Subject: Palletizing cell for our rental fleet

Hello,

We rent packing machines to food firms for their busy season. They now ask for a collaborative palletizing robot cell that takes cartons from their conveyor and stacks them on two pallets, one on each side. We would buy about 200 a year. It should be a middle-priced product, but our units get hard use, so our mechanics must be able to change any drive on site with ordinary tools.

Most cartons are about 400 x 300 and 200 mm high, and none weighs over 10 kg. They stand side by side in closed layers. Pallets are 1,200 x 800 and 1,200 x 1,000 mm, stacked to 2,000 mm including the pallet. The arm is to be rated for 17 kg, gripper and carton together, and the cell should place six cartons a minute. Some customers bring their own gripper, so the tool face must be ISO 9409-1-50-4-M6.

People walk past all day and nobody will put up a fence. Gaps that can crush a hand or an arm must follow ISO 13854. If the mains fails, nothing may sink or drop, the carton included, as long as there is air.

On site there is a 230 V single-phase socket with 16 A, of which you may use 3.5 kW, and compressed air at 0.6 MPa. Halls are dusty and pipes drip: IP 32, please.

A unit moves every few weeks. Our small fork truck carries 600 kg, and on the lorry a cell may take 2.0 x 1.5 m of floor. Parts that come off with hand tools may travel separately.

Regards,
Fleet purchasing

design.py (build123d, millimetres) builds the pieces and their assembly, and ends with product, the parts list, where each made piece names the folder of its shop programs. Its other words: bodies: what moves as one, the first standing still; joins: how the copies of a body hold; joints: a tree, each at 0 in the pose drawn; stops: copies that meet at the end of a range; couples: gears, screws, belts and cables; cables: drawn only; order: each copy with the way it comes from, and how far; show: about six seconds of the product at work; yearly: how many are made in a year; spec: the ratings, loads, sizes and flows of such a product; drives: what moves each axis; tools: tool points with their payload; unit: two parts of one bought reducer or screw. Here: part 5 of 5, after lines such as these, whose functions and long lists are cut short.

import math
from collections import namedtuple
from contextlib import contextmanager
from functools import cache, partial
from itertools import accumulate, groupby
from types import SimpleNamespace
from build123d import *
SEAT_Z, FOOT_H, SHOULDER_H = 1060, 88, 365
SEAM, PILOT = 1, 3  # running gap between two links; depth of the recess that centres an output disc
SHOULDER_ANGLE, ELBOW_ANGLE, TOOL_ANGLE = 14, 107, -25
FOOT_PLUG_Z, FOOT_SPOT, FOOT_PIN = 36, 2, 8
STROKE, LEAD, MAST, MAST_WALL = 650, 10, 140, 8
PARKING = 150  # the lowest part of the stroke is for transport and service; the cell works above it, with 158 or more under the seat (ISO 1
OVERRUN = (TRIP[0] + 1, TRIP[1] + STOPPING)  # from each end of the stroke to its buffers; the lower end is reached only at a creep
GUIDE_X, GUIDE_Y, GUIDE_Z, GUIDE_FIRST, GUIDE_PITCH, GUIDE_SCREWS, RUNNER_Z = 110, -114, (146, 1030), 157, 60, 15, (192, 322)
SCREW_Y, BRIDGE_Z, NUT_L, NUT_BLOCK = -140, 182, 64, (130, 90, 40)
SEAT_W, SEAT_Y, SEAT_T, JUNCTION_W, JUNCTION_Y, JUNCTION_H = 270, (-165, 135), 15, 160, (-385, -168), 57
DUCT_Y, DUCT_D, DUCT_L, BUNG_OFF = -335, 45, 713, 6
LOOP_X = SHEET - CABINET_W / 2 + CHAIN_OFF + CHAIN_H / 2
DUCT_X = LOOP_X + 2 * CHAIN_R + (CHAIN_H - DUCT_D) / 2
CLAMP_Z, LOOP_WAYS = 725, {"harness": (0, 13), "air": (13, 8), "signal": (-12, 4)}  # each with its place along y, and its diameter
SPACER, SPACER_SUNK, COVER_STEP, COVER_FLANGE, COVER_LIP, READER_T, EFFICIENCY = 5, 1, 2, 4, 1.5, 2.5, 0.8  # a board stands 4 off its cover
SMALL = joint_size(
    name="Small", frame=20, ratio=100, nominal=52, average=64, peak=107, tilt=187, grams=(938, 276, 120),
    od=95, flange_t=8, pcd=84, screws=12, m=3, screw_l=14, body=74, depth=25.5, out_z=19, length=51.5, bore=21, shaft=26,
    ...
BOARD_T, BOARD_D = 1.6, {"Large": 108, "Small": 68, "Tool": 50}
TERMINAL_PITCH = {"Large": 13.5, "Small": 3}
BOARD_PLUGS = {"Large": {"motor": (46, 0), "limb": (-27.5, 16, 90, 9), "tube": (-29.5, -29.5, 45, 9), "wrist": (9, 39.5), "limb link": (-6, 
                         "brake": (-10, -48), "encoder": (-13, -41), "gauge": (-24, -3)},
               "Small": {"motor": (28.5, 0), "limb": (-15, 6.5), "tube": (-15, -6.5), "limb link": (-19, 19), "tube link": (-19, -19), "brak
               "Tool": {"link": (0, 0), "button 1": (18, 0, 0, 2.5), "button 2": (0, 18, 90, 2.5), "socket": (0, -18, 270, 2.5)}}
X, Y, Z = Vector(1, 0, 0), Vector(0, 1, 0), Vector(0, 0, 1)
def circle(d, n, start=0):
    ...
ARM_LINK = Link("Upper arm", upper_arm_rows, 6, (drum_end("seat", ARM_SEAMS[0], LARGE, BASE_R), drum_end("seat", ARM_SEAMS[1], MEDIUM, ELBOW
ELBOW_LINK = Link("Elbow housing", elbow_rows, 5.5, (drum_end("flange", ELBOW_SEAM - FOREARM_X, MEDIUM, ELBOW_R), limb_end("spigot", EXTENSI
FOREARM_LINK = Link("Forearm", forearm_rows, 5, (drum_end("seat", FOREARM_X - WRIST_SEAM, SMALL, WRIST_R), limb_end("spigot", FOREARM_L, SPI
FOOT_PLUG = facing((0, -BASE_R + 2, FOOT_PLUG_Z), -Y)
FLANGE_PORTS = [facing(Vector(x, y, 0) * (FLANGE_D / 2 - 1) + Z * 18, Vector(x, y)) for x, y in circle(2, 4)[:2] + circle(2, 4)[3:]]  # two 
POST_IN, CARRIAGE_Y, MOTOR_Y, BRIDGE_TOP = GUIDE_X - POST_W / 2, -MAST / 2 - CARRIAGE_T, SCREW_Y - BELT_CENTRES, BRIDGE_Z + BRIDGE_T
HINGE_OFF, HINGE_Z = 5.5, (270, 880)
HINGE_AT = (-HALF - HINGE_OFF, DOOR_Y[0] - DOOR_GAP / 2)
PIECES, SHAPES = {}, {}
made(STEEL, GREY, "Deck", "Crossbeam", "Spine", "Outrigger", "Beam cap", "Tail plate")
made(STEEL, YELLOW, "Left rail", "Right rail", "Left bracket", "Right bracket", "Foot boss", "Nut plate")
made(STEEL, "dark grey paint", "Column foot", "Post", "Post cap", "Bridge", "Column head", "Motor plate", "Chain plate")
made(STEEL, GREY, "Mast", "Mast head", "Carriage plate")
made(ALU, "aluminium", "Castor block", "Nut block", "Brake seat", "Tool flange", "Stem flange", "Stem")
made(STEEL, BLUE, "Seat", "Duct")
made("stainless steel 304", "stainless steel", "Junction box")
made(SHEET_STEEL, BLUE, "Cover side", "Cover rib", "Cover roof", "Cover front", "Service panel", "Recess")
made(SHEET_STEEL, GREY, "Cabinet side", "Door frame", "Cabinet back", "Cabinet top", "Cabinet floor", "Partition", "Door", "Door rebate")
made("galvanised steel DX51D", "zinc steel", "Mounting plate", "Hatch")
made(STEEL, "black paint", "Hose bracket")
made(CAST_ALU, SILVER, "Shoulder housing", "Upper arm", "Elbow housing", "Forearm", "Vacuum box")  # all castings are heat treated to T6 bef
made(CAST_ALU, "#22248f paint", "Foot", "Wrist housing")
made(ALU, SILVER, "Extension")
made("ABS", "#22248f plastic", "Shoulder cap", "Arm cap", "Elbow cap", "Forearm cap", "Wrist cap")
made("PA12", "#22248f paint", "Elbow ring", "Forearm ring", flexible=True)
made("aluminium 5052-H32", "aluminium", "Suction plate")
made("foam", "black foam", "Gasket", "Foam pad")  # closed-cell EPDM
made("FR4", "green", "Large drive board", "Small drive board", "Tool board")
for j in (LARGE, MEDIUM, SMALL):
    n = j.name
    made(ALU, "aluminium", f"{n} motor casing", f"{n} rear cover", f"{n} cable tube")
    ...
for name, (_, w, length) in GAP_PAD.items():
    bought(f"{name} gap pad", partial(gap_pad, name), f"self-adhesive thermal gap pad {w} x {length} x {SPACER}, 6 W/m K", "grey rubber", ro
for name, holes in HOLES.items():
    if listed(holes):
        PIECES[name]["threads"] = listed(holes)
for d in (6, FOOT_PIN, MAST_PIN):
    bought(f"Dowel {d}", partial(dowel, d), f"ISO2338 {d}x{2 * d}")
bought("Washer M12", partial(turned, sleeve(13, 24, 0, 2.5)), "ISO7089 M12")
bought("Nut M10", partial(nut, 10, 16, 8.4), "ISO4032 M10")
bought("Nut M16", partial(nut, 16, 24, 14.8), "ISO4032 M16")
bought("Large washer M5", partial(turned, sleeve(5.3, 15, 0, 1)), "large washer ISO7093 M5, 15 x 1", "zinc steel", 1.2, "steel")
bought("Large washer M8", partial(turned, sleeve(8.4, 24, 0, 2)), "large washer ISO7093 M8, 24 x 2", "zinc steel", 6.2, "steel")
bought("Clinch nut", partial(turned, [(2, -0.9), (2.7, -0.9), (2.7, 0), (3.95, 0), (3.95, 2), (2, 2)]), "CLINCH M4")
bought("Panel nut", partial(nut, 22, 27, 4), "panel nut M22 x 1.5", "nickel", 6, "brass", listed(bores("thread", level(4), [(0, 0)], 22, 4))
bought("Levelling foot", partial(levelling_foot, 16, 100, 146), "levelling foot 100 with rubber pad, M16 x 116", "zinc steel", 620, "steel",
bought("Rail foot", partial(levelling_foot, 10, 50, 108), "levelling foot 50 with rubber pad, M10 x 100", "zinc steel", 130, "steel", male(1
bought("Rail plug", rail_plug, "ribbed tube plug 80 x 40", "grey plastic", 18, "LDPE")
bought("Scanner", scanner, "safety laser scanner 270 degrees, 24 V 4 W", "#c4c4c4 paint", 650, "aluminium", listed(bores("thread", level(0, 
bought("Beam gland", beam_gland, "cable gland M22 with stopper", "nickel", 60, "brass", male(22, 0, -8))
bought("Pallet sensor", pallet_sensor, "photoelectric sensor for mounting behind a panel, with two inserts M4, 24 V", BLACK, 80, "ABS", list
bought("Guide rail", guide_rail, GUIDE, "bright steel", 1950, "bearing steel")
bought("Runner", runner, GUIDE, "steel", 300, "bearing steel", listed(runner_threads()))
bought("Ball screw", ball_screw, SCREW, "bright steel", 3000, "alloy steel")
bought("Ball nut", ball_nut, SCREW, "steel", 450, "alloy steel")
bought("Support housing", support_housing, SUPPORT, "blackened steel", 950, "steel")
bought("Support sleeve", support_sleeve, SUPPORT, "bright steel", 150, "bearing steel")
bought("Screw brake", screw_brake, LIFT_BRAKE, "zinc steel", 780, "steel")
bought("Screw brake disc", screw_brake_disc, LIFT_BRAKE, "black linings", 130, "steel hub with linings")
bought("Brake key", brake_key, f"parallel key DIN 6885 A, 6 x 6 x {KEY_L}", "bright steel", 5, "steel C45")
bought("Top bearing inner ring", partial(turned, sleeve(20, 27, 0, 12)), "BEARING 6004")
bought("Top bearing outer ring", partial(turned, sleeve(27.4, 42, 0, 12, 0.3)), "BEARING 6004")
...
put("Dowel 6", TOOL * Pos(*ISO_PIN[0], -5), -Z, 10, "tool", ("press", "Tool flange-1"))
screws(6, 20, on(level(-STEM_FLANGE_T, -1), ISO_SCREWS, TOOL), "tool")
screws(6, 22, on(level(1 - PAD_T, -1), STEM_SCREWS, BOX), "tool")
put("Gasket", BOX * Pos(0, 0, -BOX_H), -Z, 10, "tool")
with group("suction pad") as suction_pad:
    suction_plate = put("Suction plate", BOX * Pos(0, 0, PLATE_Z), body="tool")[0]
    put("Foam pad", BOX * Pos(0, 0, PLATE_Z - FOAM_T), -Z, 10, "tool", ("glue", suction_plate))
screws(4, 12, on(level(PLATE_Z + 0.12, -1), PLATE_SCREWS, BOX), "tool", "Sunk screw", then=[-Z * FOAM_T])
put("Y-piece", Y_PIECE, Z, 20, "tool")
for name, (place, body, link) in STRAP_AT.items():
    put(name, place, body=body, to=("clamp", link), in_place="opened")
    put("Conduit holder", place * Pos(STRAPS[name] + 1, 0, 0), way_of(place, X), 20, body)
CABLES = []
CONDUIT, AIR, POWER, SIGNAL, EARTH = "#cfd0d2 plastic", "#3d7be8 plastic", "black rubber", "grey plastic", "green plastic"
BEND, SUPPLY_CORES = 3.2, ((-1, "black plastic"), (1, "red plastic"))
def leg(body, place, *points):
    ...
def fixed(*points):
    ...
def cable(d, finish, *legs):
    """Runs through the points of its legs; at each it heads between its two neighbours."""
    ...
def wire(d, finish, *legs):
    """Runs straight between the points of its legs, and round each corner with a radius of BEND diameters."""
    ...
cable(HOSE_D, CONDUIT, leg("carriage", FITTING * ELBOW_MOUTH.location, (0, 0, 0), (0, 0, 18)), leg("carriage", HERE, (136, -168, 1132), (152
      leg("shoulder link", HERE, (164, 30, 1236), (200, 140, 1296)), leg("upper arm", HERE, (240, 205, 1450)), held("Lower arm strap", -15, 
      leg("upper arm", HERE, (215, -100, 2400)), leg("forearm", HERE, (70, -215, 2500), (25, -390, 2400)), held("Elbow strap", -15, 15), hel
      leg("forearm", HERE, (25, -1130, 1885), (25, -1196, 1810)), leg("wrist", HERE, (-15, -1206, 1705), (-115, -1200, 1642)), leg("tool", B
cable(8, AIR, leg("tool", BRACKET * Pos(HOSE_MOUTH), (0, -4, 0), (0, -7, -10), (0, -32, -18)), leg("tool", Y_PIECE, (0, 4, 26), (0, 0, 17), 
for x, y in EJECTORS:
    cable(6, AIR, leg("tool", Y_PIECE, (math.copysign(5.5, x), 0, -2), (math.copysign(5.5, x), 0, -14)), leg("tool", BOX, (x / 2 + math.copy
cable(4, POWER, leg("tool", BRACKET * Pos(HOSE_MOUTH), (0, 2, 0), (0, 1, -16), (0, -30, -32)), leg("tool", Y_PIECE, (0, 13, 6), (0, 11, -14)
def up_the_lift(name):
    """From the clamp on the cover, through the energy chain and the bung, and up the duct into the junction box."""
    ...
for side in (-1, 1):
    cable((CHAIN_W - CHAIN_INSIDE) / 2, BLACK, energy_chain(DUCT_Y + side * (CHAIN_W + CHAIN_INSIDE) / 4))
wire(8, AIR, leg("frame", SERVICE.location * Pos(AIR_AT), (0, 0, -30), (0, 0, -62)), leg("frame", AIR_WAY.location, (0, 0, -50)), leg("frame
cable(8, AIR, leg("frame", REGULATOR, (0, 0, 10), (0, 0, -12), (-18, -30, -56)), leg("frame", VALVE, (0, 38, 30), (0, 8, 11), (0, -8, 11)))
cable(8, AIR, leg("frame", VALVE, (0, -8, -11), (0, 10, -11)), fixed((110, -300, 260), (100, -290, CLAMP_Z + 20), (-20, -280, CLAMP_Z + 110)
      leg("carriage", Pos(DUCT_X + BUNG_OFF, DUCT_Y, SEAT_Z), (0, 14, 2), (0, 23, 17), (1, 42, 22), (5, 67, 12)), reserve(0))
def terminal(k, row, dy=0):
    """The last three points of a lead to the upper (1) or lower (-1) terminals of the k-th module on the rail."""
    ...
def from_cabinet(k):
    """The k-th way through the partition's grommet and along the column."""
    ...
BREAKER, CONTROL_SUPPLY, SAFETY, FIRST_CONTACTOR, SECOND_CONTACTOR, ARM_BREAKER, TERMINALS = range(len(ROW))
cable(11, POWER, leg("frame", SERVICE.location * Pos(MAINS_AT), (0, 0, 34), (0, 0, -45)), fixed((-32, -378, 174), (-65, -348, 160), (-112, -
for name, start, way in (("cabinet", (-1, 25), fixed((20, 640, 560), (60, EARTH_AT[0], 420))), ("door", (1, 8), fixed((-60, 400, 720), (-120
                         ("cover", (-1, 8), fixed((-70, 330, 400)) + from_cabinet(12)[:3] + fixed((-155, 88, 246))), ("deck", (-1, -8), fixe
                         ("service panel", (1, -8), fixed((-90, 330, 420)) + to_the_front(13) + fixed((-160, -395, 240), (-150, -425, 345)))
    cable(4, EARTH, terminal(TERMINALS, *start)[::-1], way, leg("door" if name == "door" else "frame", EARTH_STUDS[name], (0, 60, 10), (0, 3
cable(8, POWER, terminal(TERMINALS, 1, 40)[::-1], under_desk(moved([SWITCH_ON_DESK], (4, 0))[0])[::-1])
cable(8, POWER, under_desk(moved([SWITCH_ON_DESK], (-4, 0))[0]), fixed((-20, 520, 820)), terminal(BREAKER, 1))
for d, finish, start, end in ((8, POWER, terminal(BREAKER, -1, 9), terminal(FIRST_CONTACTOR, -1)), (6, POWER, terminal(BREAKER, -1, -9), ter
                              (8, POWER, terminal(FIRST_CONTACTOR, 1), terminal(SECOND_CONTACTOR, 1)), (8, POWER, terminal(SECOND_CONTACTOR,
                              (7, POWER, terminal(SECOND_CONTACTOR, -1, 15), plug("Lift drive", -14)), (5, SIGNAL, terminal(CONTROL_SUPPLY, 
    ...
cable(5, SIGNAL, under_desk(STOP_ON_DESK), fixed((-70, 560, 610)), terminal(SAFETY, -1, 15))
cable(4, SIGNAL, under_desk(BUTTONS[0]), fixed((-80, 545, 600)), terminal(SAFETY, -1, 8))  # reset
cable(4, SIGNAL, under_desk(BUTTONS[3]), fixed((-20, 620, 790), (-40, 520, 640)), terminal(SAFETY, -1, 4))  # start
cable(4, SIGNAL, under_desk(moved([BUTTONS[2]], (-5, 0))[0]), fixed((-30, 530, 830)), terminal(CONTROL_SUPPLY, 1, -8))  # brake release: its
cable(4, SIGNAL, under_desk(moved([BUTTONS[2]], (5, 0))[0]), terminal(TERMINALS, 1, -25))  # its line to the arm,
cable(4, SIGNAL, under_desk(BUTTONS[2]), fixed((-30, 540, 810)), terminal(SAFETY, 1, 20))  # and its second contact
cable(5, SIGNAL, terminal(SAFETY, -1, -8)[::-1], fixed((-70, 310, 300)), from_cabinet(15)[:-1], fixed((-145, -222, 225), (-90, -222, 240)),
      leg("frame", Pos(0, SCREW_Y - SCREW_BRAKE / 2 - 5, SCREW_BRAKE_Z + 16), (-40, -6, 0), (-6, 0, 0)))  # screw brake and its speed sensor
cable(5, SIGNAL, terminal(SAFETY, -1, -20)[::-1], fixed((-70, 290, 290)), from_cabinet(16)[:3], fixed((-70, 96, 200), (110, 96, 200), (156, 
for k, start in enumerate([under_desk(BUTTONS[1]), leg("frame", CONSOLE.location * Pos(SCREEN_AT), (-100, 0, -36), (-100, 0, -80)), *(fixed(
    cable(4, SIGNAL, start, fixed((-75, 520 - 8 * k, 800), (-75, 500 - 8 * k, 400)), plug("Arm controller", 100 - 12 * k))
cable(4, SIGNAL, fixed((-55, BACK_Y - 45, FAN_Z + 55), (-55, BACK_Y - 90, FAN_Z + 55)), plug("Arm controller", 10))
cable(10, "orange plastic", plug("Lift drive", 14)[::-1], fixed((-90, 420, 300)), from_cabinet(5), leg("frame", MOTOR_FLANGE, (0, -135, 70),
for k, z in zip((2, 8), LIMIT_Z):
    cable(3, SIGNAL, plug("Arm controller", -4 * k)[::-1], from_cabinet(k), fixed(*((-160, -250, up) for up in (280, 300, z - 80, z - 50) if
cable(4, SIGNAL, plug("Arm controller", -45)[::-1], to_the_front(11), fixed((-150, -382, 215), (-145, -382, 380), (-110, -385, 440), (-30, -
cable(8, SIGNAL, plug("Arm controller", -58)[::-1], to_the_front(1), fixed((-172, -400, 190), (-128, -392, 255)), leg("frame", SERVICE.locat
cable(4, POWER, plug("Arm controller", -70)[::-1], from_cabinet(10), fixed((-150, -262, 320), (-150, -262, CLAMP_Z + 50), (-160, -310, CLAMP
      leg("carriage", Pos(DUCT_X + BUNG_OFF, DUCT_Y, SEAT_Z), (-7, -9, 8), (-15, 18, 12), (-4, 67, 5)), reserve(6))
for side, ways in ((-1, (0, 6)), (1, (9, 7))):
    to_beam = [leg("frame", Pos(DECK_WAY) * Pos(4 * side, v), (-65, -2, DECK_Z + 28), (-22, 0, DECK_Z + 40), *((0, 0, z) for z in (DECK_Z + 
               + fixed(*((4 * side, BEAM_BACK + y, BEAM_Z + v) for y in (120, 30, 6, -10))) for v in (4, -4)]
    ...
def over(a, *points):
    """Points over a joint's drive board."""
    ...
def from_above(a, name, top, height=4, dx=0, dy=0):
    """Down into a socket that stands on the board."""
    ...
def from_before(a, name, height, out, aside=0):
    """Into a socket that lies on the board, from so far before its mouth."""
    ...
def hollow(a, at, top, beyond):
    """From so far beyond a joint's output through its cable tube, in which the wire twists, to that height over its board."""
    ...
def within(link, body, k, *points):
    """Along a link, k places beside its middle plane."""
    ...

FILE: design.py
base_axis, shoulder_axis, elbow_axis, pitch_axis, roll_axis = AXES
FOOT_INLET = FOOT * FOOT_PLUG.location
SERVICE_LOOP = [(-35, 170), (45, 690), (10, 690), (10, 570), (-30, 570), (-30, 740)]  # lets the elbow's board be plugged before its cartridge goes in
cable(13, POWER, terminal(TERMINALS, -1, -40)[::-1], fixed((-60, 400, 260)), from_cabinet(4), fixed((LOOP_X - 6, -266, 275), (LOOP_X, -266, 340)),
      leg("frame", Pos(LOOP_X, DUCT_Y + 45, CLAMP_Z + 55), (0, 45, -55), *((0, u, v) for u, v in circle(90, 8)[:4])), up_the_lift("harness"),
      leg("carriage", HERE, (DUCT_X + 4, DUCT_Y + 13, SEAT_Z + 28), (DUCT_X - 2, DUCT_Y + 55, SEAT_Z + 44), *((0, JUNCTION_Y[1] + y, SEAT_Z + FOOT_PLUG_Z) for y in (-25, -5, 3))), leg("carriage", FOOT_INLET, (0, 0, 40), (0, 0, 33)))
for k, colour in SUPPLY_CORES:  # 4 mm2 up to the elbow, 1 mm2 beyond it
    lane, pin, thin = tuple((Rot(0, 0, 45) * Pos(-3, 3.6 * k)).position)[:2], 3.6 * k, (1.8 * k, 1.8)
    wire(3.8, colour, leg("carriage", FOOT_INLET, (2 * k, 1.2, -10)), hollow(base_axis, lane, BOARD_T + 4.2, FOOT_H - PILOT - FOOT_PLUG_Z - 1.2), from_before(base_axis, "tube", 4.2, 0, pin)[1:])
    wire(3.8, colour, from_before(base_axis, "limb", 4.2, 35, pin)[::-1], hollow(shoulder_axis, lane, BOARD_T + 4.2, 55), from_before(shoulder_axis, "tube", 4.2, 0, pin)[1:])
    wire(3.8, colour, from_before(shoulder_axis, "limb", 4.2, 25, pin)[::-1], within(ARM_LINK, "upper arm", k, *SERVICE_LOOP), from_before(elbow_axis, "limb", 4.2, 45, -pin))
    wire(2, colour, from_above(elbow_axis, "wrist", 28, 10, dx=2.5 * k)[::-1], hollow(elbow_axis, (3 * k, -3), 28, 90)[::-1], within(ELBOW_LINK, "forearm", k, (0, 150)),
         within(FOREARM_LINK, "forearm", k, (0, 300), (-20, 130)), over(pitch_axis, (-40, 6.5 + 1.2 * k, 22)), from_above(pitch_axis, "limb", 23 + k, 10, dx=2.5 * k))
    # From the roll joint's side, this lead goes through the pitch joint's tube with its bare Micro-Fit crimp contacts, 2.5 across; they click into their housing behind it, and come out again with the maker's tool
    wire(2, colour, from_above(pitch_axis, "tube", 23 - k, 10, dx=TERMINAL_PITCH["Small"] / 2 * k)[::-1], hollow(pitch_axis, thin, 23 - k, 22.5)[::-1], over(roll_axis, (-37, 5.5 + 1.5 * k, 26 + k)), from_above(roll_axis, "limb", 26 + k, 10, dx=2.5 * k))
# The link: CAN, ground, both stop lines and the brake release line. To the tool board: CAN, ground and 48 V
wire(4, SIGNAL, leg("carriage", FOOT_INLET, (0, -2.3, -10)), hollow(base_axis, (0, 5), BOARD_T + 2.9, FOOT_H - PILOT - FOOT_PLUG_Z + 2.3), from_before(base_axis, "tube link", 2.9, 0)[1:])
wire(4, SIGNAL, from_before(base_axis, "limb link", 2.9, 22)[::-1], hollow(shoulder_axis, (0, 5), BOARD_T + 2.9, 48), from_before(shoulder_axis, "tube link", 2.9, 0)[1:])
wire(4, SIGNAL, from_before(shoulder_axis, "limb link", 2.9, 12)[::-1], within(ARM_LINK, "upper arm", 0, *SERVICE_LOOP), from_before(elbow_axis, "limb link", 2.9, 30))
wire(3, SIGNAL, from_before(elbow_axis, "tube link", 2.9, 0)[1:], hollow(elbow_axis, (0, 3), BOARD_T + 2.9, 90)[::-1], within(ELBOW_LINK, "forearm", 0, (0, 150)),
     within(FOREARM_LINK, "forearm", 0, (0, 300), (-20, 130)), over(pitch_axis, (-46, 16, 17)), from_above(pitch_axis, "limb link", 17))
wire(3, SIGNAL, from_above(pitch_axis, "tube link", 17)[::-1], hollow(pitch_axis, (0, -1.8), 19, 22.5)[::-1], over(roll_axis, (-37, -3, 22)), from_above(roll_axis, "limb link", 22))
wire(3, SIGNAL, from_above(roll_axis, "tube link", 20)[::-1], hollow(roll_axis, (0, 0), 20, 0)[:0:-1], leg("tool", TOOL_BOARD, (0, 0, BOARD_T + 4)))
for port, name in zip(FLANGE_PORTS, ("button 1", "button 2", "socket")):
    x, y, way, half = BOARD_PLUGS["Tool"][name]
    for d, aside in [(2.5, 0)] if name == "socket" else [(0.9, -0.5), (0.9, 0.5)]:
        wire(d, SIGNAL, leg("tool", TOOL_BOARD * Pos(x, y, BOARD_T) * Rot(0, 0, way), (half, aside, 2.2)), leg("tool", TOOL * port.location, (aside, 0.4, -12)))
for a in AXES:  # the leads of each cartridge, through the hole in its cover and the notch in its board
    j, hole, small = a.size, a.size.lead_d, a.size is SMALL
    for k, (x, y) in zip((0, -1, 1), circle(0.36 * hole, 3, -150)):  # the three phases
        (end, _), lug = a.plugs["motor"], k * TERMINAL_PITCH[j.drive]
        to_board = (over(a, (x, y - j.lead_r, 19 + k)) + from_above(a, "motor", 19 + k, 10, dy=lug) if small
                    else over(a, (x, y - j.lead_r, 12), (25 - 3.5 * k, -35 + k, 11), (27 - 3.5 * k, lug, 9), (end - 3, lug, BOARD_T + 5)))
        wire(0.3 * hole, "orange plastic", over(a, (x, y - j.lead_r, j.board - j.floor - 1.5)), to_board)
    for k in (-1, 1):
        x, y = 0.28 * hole * k, 0.32 * hole - j.lead_r
        wire(0.7 if small else 1.1, "red plastic", over(a, (x, y, j.board - j.brake_end - 4), (x, y, 11)), from_above(a, "brake", 11, dx=0.5 * k))
    x, y, reader_z = -0.37 * hole, -0.2 * hole - j.lead_r, j.board - j.lid_in - READER_T / 2
    wire(0.17 * hole, SIGNAL, over(a, (x, -min(j.reader_pcd / 2 + 3, j.lead_r - 0.6 * hole), reader_z), (x, y, reader_z), (x, y, 13)), from_above(a, "encoder", 13))
    # From the gauges, between two screw heads and along the tube's wall
    wall, floor = j.tube[1] / 2 - 1.3, j.out_z + j.disc_floor + 1.6
    lane = tuple(Vector(a.plugs["gauge"]).normalized() * wall)[:2]
    radial = min((a.turning * Rot(0, 0, (k + 0.5) * 360 / j.out_n) for k in range(j.out_n)), key=lambda p: ((p * Pos(wall, 0)).position - (a.board * Pos(lane)).position).length)
    wire(1, SIGNAL, leg(a.output, radial, (j.slot_r, 0, floor - 0.3), (wall, 0, floor), (wall, 0, j.out_z)), over(a, (*lane, -15), (*lane, 10)), from_above(a, "gauge", 10))


def copies(name):
    shape = SHAPES[name]()
    return [place * shape for place in PLACES[name]]


if __name__ == "__main__":
    assembly = Compound(children=[
        *copies("Deck"),  # Deck
        *copies("Crossbeam"),  # Crossbeam
        *copies("Spine"),  # Spine
        *copies("Outrigger"),  # Outrigger
        *copies("Beam cap"),  # Beam cap
        *copies("Tail plate"),  # Tail plate
        *copies("Left rail"),  # Left rail
        *copies("Right rail"),  # Right rail
        *copies("Left bracket"),  # Left bracket
        *copies("Right bracket"),  # Right bracket
        *copies("Foot boss"),  # Foot boss
        *copies("Nut plate"),  # Nut plate
        *copies("Column foot"),  # Column foot
        *copies("Post"),  # Post
        *copies("Post cap"),  # Post cap
        *copies("Bridge"),  # Bridge
        *copies("Column head"),  # Column head
        *copies("Motor plate"),  # Motor plate
        *copies("Chain plate"),  # Chain plate
        *copies("Mast"),  # Mast
        *copies("Mast head"),  # Mast head
        *copies("Carriage plate"),  # Carriage plate
        *copies("Castor block"),  # Castor block
        *copies("Nut block"),  # Nut block
        *copies("Brake seat"),  # Brake seat
        *copies("Tool flange"),  # Tool flange
        *copies("Stem flange"),  # Stem flange
        *copies("Stem"),  # Stem
        *copies("Seat"),  # Seat
        *copies("Duct"),  # Duct
        *copies("Junction box"),  # Junction box
        *copies("Cover side"),  # Cover side
        *copies("Cover rib"),  # Cover rib
        *copies("Cover roof"),  # Cover roof
        *copies("Cover front"),  # Cover front
        *copies("Service panel"),  # Service panel
        *copies("Recess"),  # Recess
        *copies("Cabinet side"),  # Cabinet side
        *copies("Door frame"),  # Door frame
        *copies("Cabinet back"),  # Cabinet back
        *copies("Cabinet top"),  # Cabinet top
        *copies("Cabinet floor"),  # Cabinet floor
        *copies("Partition"),  # Partition
        *copies("Door"),  # Door
        *copies("Door rebate"),  # Door rebate
        *copies("Mounting plate"),  # Mounting plate
        *copies("Hatch"),  # Hatch
        *copies("Hose bracket"),  # Hose bracket
        *copies("Shoulder housing"),  # Shoulder housing
        *copies("Upper arm"),  # Upper arm
        *copies("Elbow housing"),  # Elbow housing
        *copies("Forearm"),  # Forearm
        *copies("Vacuum box"),  # Vacuum box
        *copies("Foot"),  # Foot
        *copies("Wrist housing"),  # Wrist housing
        *copies("Extension"),  # Extension
        *copies("Shoulder cap"),  # Shoulder cap
        *copies("Arm cap"),  # Arm cap
        *copies("Elbow cap"),  # Elbow cap
        *copies("Forearm cap"),  # Forearm cap
        *copies("Wrist cap"),  # Wrist cap
        *copies("Elbow ring"),  # Elbow ring
        *copies("Forearm ring"),  # Forearm ring
        *copies("Suction plate"),  # Suction plate
        *copies("Gasket"),  # Gasket
        *copies("Foam pad"),  # Foam pad
        *copies("Large drive board"),  # Large drive board
        *copies("Small drive board"),  # Small drive board
        *copies("Tool board"),  # Tool board
        *copies("Large motor casing"),  # Large motor casing
        *copies("Large rear cover"),  # Large rear cover
        *copies("Large cable tube"),  # Large cable tube
        *copies("Large rotor shaft"),  # Large rotor shaft
        *copies("Large output disc"),  # Large output disc
        *copies("Large reducer housing"),  # Large reducer housing
        *copies("Large reducer output"),  # Large reducer output
        *copies("Large reducer input"),  # Large reducer input
        *copies("Large stator"),  # Large stator
        *copies("Large windings"),  # Large windings
        *copies("Large rotor"),  # Large rotor
        *copies("Large brake"),  # Large brake
        *copies("Large brake disc"),  # Large brake disc
        *copies("Large bearing inner ring"),  # Large bearing inner ring
        *copies("Large tube bearing inner ring"),  # Large tube bearing inner ring
        *copies("Large bearing outer ring"),  # Large bearing outer ring
        *copies("Large tube bearing outer ring"),  # Large tube bearing outer ring
        *copies("Large motor encoder ring"),  # Large motor encoder ring
        *copies("Large output encoder ring"),  # Large output encoder ring
        *copies("Large encoder reader"),  # Large encoder reader
        *copies("Large gauge ring"),  # Large gauge ring
        *copies("Large seal"),  # Large seal
        *copies("Dowel 5"),  # Dowel 5
        *copies("Spacer M3"),  # Spacer M3
        *copies("Medium motor casing"),  # Medium motor casing
        *copies("Medium rear cover"),  # Medium rear cover
        *copies("Medium cable tube"),  # Medium cable tube
        *copies("Medium rotor shaft"),  # Medium rotor shaft
        *copies("Medium output disc"),  # Medium output disc
        *copies("Medium reducer housing"),  # Medium reducer housing
        *copies("Medium reducer output"),  # Medium reducer output
        *copies("Medium reducer input"),  # Medium reducer input
        *copies("Medium stator"),  # Medium stator
        *copies("Medium windings"),  # Medium windings
        *copies("Medium rotor"),  # Medium rotor
        *copies("Medium brake"),  # Medium brake
        *copies("Medium brake disc"),  # Medium brake disc
        *copies("Medium bearing inner ring"),  # Medium bearing inner ring
        *copies("Medium tube bearing inner ring"),  # Medium tube bearing inner ring
        *copies("Medium bearing outer ring"),  # Medium bearing outer ring
        *copies("Medium tube bearing outer ring"),  # Medium tube bearing outer ring
        *copies("Medium motor encoder ring"),  # Medium motor encoder ring
        *copies("Medium output encoder ring"),  # Medium output encoder ring
        *copies("Medium encoder reader"),  # Medium encoder reader
        *copies("Medium gauge ring"),  # Medium gauge ring
        *copies("Medium seal"),  # Medium seal
        *copies("Dowel 4"),  # Dowel 4
        *copies("Small motor casing"),  # Small motor casing
        *copies("Small rear cover"),  # Small rear cover
        *copies("Small cable tube"),  # Small cable tube
        *copies("Small rotor shaft"),  # Small rotor shaft
        *copies("Small output disc"),  # Small output disc
        *copies("Small reducer housing"),  # Small reducer housing
        *copies("Small reducer output"),  # Small reducer output
        *copies("Small reducer input"),  # Small reducer input
        *copies("Small stator"),  # Small stator
        *copies("Small windings"),  # Small windings
        *copies("Small rotor"),  # Small rotor
        *copies("Small brake"),  # Small brake
        *copies("Small brake disc"),  # Small brake disc
        *copies("Small bearing inner ring"),  # Small bearing inner ring
        *copies("Small tube bearing inner ring"),  # Small tube bearing inner ring
        *copies("Small bearing outer ring"),  # Small bearing outer ring
        *copies("Small tube bearing outer ring"),  # Small tube bearing outer ring
        *copies("Small motor encoder ring"),  # Small motor encoder ring
        *copies("Small output encoder ring"),  # Small output encoder ring
        *copies("Small encoder reader"),  # Small encoder reader
        *copies("Small gauge ring"),  # Small gauge ring
        *copies("Small seal"),  # Small seal
        *copies("Dowel 3"),  # Dowel 3
        *copies("Spacer M2.5"),  # Spacer M2.5
        *copies("Large gap pad"),  # Large gap pad
        *copies("Small gap pad"),  # Small gap pad
        *copies("Dowel 6"),  # Dowel 6
        *copies("Dowel 8"),  # Dowel 8
        *copies("Dowel 12"),  # Dowel 12
        *copies("Washer M12"),  # Washer M12
        *copies("Nut M10"),  # Nut M10
        *copies("Nut M16"),  # Nut M16
        *copies("Large washer M5"),  # Large washer M5
        *copies("Large washer M8"),  # Large washer M8
        *copies("Clinch nut"),  # Clinch nut
        *copies("Panel nut"),  # Panel nut
        *copies("Levelling foot"),  # Levelling foot
        *copies("Rail foot"),  # Rail foot
        *copies("Rail plug"),  # Rail plug
        *copies("Scanner"),  # Scanner
        *copies("Beam gland"),  # Beam gland
        *copies("Pallet sensor"),  # Pallet sensor
        *copies("Guide rail"),  # Guide rail
        *copies("Runner"),  # Runner
        *copies("Ball screw"),  # Ball screw
        *copies("Ball nut"),  # Ball nut
        *copies("Support housing"),  # Support housing
        *copies("Support sleeve"),  # Support sleeve
        *copies("Screw brake"),  # Screw brake
        *copies("Screw brake disc"),  # Screw brake disc
        *copies("Brake key"),  # Brake key
        *copies("Top bearing inner ring"),  # Top bearing inner ring
        *copies("Top bearing outer ring"),  # Top bearing outer ring
        *copies("Lift motor"),  # Lift motor
        *copies("Lift motor shaft"),  # Lift motor shaft
        *copies("Screw pulley"),  # Screw pulley
        *copies("Screw key"),  # Screw key
        *copies("Motor pulley"),  # Motor pulley
        *copies("Motor key"),  # Motor key
        *copies("Set screw"),  # Set screw
        *copies("Belt"),  # Belt
        *copies("Buffer"),  # Buffer
        *copies("Chain fixed end"),  # Chain fixed end
        *copies("Chain moving end"),  # Chain moving end
        *copies("U-bolt"),  # U-bolt
        *copies("Lock nut M6"),  # Lock nut M6
        *copies("Loop clamp"),  # Loop clamp
        *copies("Duct plug"),  # Duct plug
        *copies("Limit switch"),  # Limit switch
        *copies("Zone switch"),  # Zone switch
        *copies("Mast wiper"),  # Mast wiper
        *copies("Duct wiper"),  # Duct wiper
        *copies("Signal socket"),  # Signal socket
        *copies("Regulator"),  # Regulator
        *copies("Valve"),  # Valve
        *copies("Air coupling"),  # Air coupling
        *copies("Mains gland"),  # Mains gland
        *copies("Conduit fitting"),  # Conduit fitting
        *copies("Conduit nut"),  # Conduit nut
        *copies("Base plug"),  # Base plug
        *copies("Teach button"),  # Teach button
        *copies("Tool socket"),  # Tool socket

        *copies("Push button"),  # Push button
        *copies("Emergency stop"),  # Emergency stop
        *copies("Stop collar"),  # Stop collar
        *copies("Main switch"),  # Main switch
        *copies("Main switch knob"),  # Main switch knob
        *copies("Switch collar"),  # Switch collar
        *copies("Dome lamp"),  # Dome lamp
        *copies("Screen"),  # Screen
        *copies("Screen tape"),  # Screen tape
        *copies("Screen glass"),  # Screen glass
        *copies("Filter fan"),  # Filter fan
        *copies("Exhaust filter"),  # Exhaust filter
        *copies("Wire grommet"),  # Wire grommet
        *copies("Port grommet"),  # Port grommet
        *copies("Deck grommet"),  # Deck grommet
        *copies("Beam grommet"),  # Beam grommet
        *copies("Rail grommet"),  # Rail grommet
        *copies("Shelf grommet"),  # Shelf grommet
        *copies("Blind grommet"),  # Blind grommet
        *copies("Hole plug"),  # Hole plug
        *copies("Door seal"),  # Door seal
        *copies("Weld standoff"),  # Weld standoff
        *copies("Chain standoff"),  # Chain standoff
        *copies("Earth stud"),  # Earth stud
        *copies("Hinge pin"),  # Hinge pin
        *copies("Hinge socket"),  # Hinge socket
        *copies("Latch body"),  # Latch body
        *copies("Latch handle"),  # Latch handle
        *copies("Latch cam"),  # Latch cam
        *copies("End stop"),  # End stop
        *copies("DIN rail"),  # DIN rail
        *copies("Arm controller"),  # Arm controller
        *copies("Drive supply"),  # Drive supply
        *copies("Lift drive"),  # Lift drive
        *copies("Breaker"),  # Breaker
        *copies("Arm breaker"),  # Arm breaker
        *copies("Control supply"),  # Control supply
        *copies("Safety controller"),  # Safety controller
        *copies("Contactor"),  # Contactor
        *copies("Terminal block"),  # Terminal block
        *copies("Ejector"),  # Ejector
        *copies("Vacuum switch"),  # Vacuum switch
        *copies("Switch plug"),  # Switch plug
        *copies("Y-piece"),  # Y-piece
        *copies("Conduit gland"),  # Conduit gland
        *copies("Base strap"),  # Base strap
        *copies("Lower arm strap"),  # Lower arm strap
        *copies("Upper arm strap"),  # Upper arm strap
        *copies("Elbow strap"),  # Elbow strap
        *copies("Forearm strap"),  # Forearm strap
        *copies("Conduit holder"),  # Conduit holder
        *copies("Sunk screw M4x12"),  # Sunk screw M4x12
        *copies("Screw M5x12"),  # Screw M5x12
        *copies("Screw M8x50"),  # Screw M8x50
        *copies("Screw M8x40"),  # Screw M8x40
        *copies("Screw M6x22"),  # Screw M6x22
        *copies("Screw M5x16"),  # Screw M5x16
        *copies("Screw M4x12"),  # Screw M4x12
        *copies("Sunk screw M6x50"),  # Sunk screw M6x50
        *copies("Screw M4x30"),  # Screw M4x30
        *copies("Screw M6x16"),  # Screw M6x16
        *copies("Screw M8x35"),  # Screw M8x35
        *copies("Screw M8x20"),  # Screw M8x20
        *copies("Screw M5x20"),  # Screw M5x20
        *copies("Screw M8x70"),  # Screw M8x70
        *copies("Screw M12x30"),  # Screw M12x30
        *copies("Sunk screw M4x8"),  # Sunk screw M4x8
        *copies("Button screw M6x12"),  # Button screw M6x12
        *copies("Button screw M4x8"),  # Button screw M4x8
        *copies("Screw M12x35"),  # Screw M12x35
        *copies("Button screw M4x6"),  # Button screw M4x6
        *copies("Button screw M4x10"),  # Button screw M4x10
        *copies("Screw M4x8"),  # Screw M4x8
        *copies("Screw M4x18"),  # Screw M4x18
        *copies("Screw M6x12"),  # Screw M6x12
        *copies("Screw M5x10"),  # Screw M5x10
        *copies("Screw M2.5x12"),  # Screw M2.5x12
        *copies("Screw M2.5x6"),  # Screw M2.5x6
        *copies("Screw M4x50"),  # Screw M4x50
        *copies("Screw M4x20"),  # Screw M4x20
        *copies("Screw M5x75"),  # Screw M5x75
        *copies("Screw M3x12"),  # Screw M3x12
        *copies("Screw M6x30"),  # Screw M6x30
        *copies("Screw M4x35"),  # Screw M4x35
        *copies("Screw M4x16"),  # Screw M4x16
        *copies("Screw M4x60"),  # Screw M4x60
        *copies("Screw M8x30"),  # Screw M8x30
        *copies("Sunk screw M6x12"),  # Sunk screw M6x12
        *copies("Screw M3x25"),  # Screw M3x25
        *copies("Screw M2.5x45"),  # Screw M2.5x45
        *copies("Screw M2.5x10"),  # Screw M2.5x10
        *copies("Screw M3x14"),  # Screw M3x14
        *copies("Screw M3x8"),  # Screw M3x8
        *copies("Screw M3x16"),  # Screw M3x16
        *copies("Screw M10x25"),  # Screw M10x25
        *copies("Screw M6x25"),  # Screw M6x25
        *copies("Screw M6x20"),  # Screw M6x20
    ])

RANGES = {"base": (180, 0), "shoulder": (180, SHOULDER_ANGLE), "elbow": (160, ELBOW_ANGLE), "wrist pitch": (180, 180 - SHOULDER_ANGLE - ELBOW_ANGLE), "tool roll": (360, TOOL_ANGLE)}
CHAIN = ["carriage", "shoulder link", "upper arm", "forearm", "wrist", "tool"]
WAYS = [Z, X, X, X, Z]


def hinge(name, parent, child, at, way, **more):
    return {"name": name, "type": "hinge", "on": parent, "moves": child, "at": tuple(at), "axis": tuple(way), **more}


product = {
    "name": "Collaborative palletizing cell",
    "yearly": 200,
    "pieces": PIECES,
    "bodies": BODIES,
    "joins": JOINS,
    "joints": [
        {"name": "lift", "type": "slide", "on": "frame", "moves": "carriage", "at": (0, GUIDE_Y, RUNNER_Z[0]), "axis": (0, 0, 1), "range": (-OVERRUN[0], STROKE + OVERRUN[1])},
        hinge("lift screw", "frame", "lift screw", (0, SCREW_Y, BRIDGE_TOP), Z),
        hinge("lift motor", "frame", "lift motor", (0, MOTOR_Y, BRIDGE_Z), Z),
        *(hinge(a.name, parent, child, a.fixed.position, way, range=[s * RANGES[a.name][0] - RANGES[a.name][1] for s in (-1, 1)]) for a, parent, child, way in zip(AXES, CHAIN, CHAIN[1:], WAYS)),
        *(hinge(f"{a.name} rotor", a.housing, f"{a.name} rotor", a.fixed.position, way) for a, way in zip(AXES, WAYS)),
        hinge("door", "frame", "door", (*HINGE_AT, HINGE_Z[0]), Z, range=(0, 170), after={"latch": 90}, lifts_off=True),
        hinge("latch", "door", "latch", LATCH.position, -X, holds_by=["Latch cam-1", "Door rebate-1"]),
    ],
    # The lift's range runs from buffer to buffer. The controller keeps to the stroke; past it, the limit switches stop the lift before it touches
    "stops": [{"joint": "lift", "at": -OVERRUN[0], "between": ["Carriage plate-1", "Buffer-1"]}, {"joint": "lift", "at": STROKE + OVERRUN[1], "between": ["Nut block-1", "Buffer-3"]}],
    "couples": [
        {"follows": "lift screw", "drive": "lift", "ratio": -360 / LEAD, "between": ["Ball screw-1", "Ball nut-1"], "unit": True},
        {"follows": "lift motor", "drive": "lift screw", "between": ["Motor pulley-1", "Screw pulley-1"], "belt": "Belt-1"},
        *({"follows": f"{a.name} rotor", "drive": a.name, "ratio": a.size.ratio * (1 if a.housing == child else -1), "between": a.input + a.out, "unit": True} for a, child in zip(AXES, CHAIN[1:])),
    ],
    # Base and shoulder give their rated torque up to 90 degrees a second, which is their motors' 2400 rpm. Field weakening takes them on to 120 at constant power,
    # where 600 N m are left; a drive lists only its rated and peak torque and its highest speed
    "drives": [
        {"joint": "lift", "by": ["Lift motor-1", "Lift motor shaft-1"], "rated": 2500, "peak": 7500, "speed": 200, "brake": True},
        *({"joint": a.name, "by": a.stator + a.rotor, "rated": a.size.rated, "peak": a.size.peak, "speed": 234 if a.size is SMALL else 120, "brake": True} for a in AXES),
    ],
    "tools": [{"on": "Tool flange-1", "at": tuple(TOOL.position), "payload_kg": 17}],
    # Rails
    #   230 V, 16 A: gland, terminal block, main switch (both poles), C16 breaker; earth from the terminal block to studs on deck, cover, service panel, cabinet and door
    #   230 V, switched: two contactors in series feed the drive supply and the lift drive; their mirror contacts come back in the coil cables
    #   48 V, 25 A (45 A peak) from the drive supply: C25 breaker, terminal block, arm harness, 2 x 4 mm2 from board to board up to the elbow;
    #     there a 10 A fuse for the 2 x 1 mm2 to both wrist boards, and on the last of these a 1 A fuse for the tool board
    #   48 V, 2 A each: stop lines A and B from the safety controller's relays, through the terminal block's fuses and the link to every drive board
    #   24 V, 10 A from the control supply, which no stop cuts: controller, safety controller, the lift drive's logic, screen, lamps, fan, valves, scanners, sensors, both lift brakes
    #   24 V, 2 A: release line, from the control supply through the brake release button, a fuse of the terminal block and the link to every drive board
    #   On each drive board: 12 V from line A for the gate drivers; 3.3 V from a converter, fed by the bus or the release line, for processor, encoder reader and gauges
    #   On the tool board: 24 V 0.5 A for the tool socket
    # Drivers and inputs
    #   Base and shoulder motors (30 A, 45 A peak; field weakening from 2400 to 3200 rpm), elbow motor (16 A, 30 A peak): large drive board, three phase leads, a shunt in each phase
    #   Wrist and tool motors (6 A, 10 A peak): small drive board, likewise
    #   Joint brakes: fed by line A, pulsed down to 24 V, or by the release line, through the board's brake switch, two leads; encoders and gauges: its SPI and analogue inputs, own leads
    #   Lift motor with brake and encoder: lift drive, hybrid cable; screw brake and its speed sensor: safety controller, which closes it when a broken belt lets the screw run
    #   Limit switches, pallet sensors, vacuum switch, pause button: controller inputs; air valve, release valve, lamps, fan: controller outputs
    #   Teach buttons and tool socket: tool board, on the CAN FD bus
    #   Emergency stop, reset and both scanners: safety controller. A scanner's warning field slows the arm; its inner field, or the stop button, ramps all axes down,
    #     and then lines A and B and the lift drive's STO open; the stop button drops both contactors too. The brakes close, the bistable valve keeps the vacuum
    #   Zone switch, start and reset: safety controller. In the parking stroke it keeps the lift's STO open and the screw brake shut, unless both hands hold start and reset,
    #     270 apart, and the screw's speed sensor reads 10 mm/s or less; a lift that runs into it at full speed stands with 141 under the seat
    #   Brake release button: while it is held, with the contactors open, the one axis chosen on the screen is free to be moved by hand. A joint's board shuts its brake again
    #     above 5 degrees a second; the lift's two brakes are opened by its drive and the safety controller, and its shorted motor lets it sink slowly or be levered up
    "cables": CABLES,
    "order": ORDER,
    "show": [
        {"move": {"lift": PARKING}, "seconds": 1},
        {"move": {"shoulder": 28, "elbow": 8, "wrist pitch": -36}, "seconds": 0.7},
        {"move": {"shoulder": 0, "elbow": 0, "wrist pitch": 0, "lift": 290}, "seconds": 0.8},
        {"move": {"base": 95, "tool roll": -70, "lift": 470}, "seconds": 1},
        {"move": {"shoulder": 62, "elbow": 11, "wrist pitch": -73, "lift": PARKING}, "seconds": 1.7},
        {"move": {"shoulder": 0, "elbow": 0, "wrist pitch": 0}, "seconds": 0.8},
        {"move": {"base": 0, "tool roll": 0}, "seconds": 1},
    ],
    "spec": {"grams": 525000, "volts": 230, "watts": 3500, "ip": 32},
}
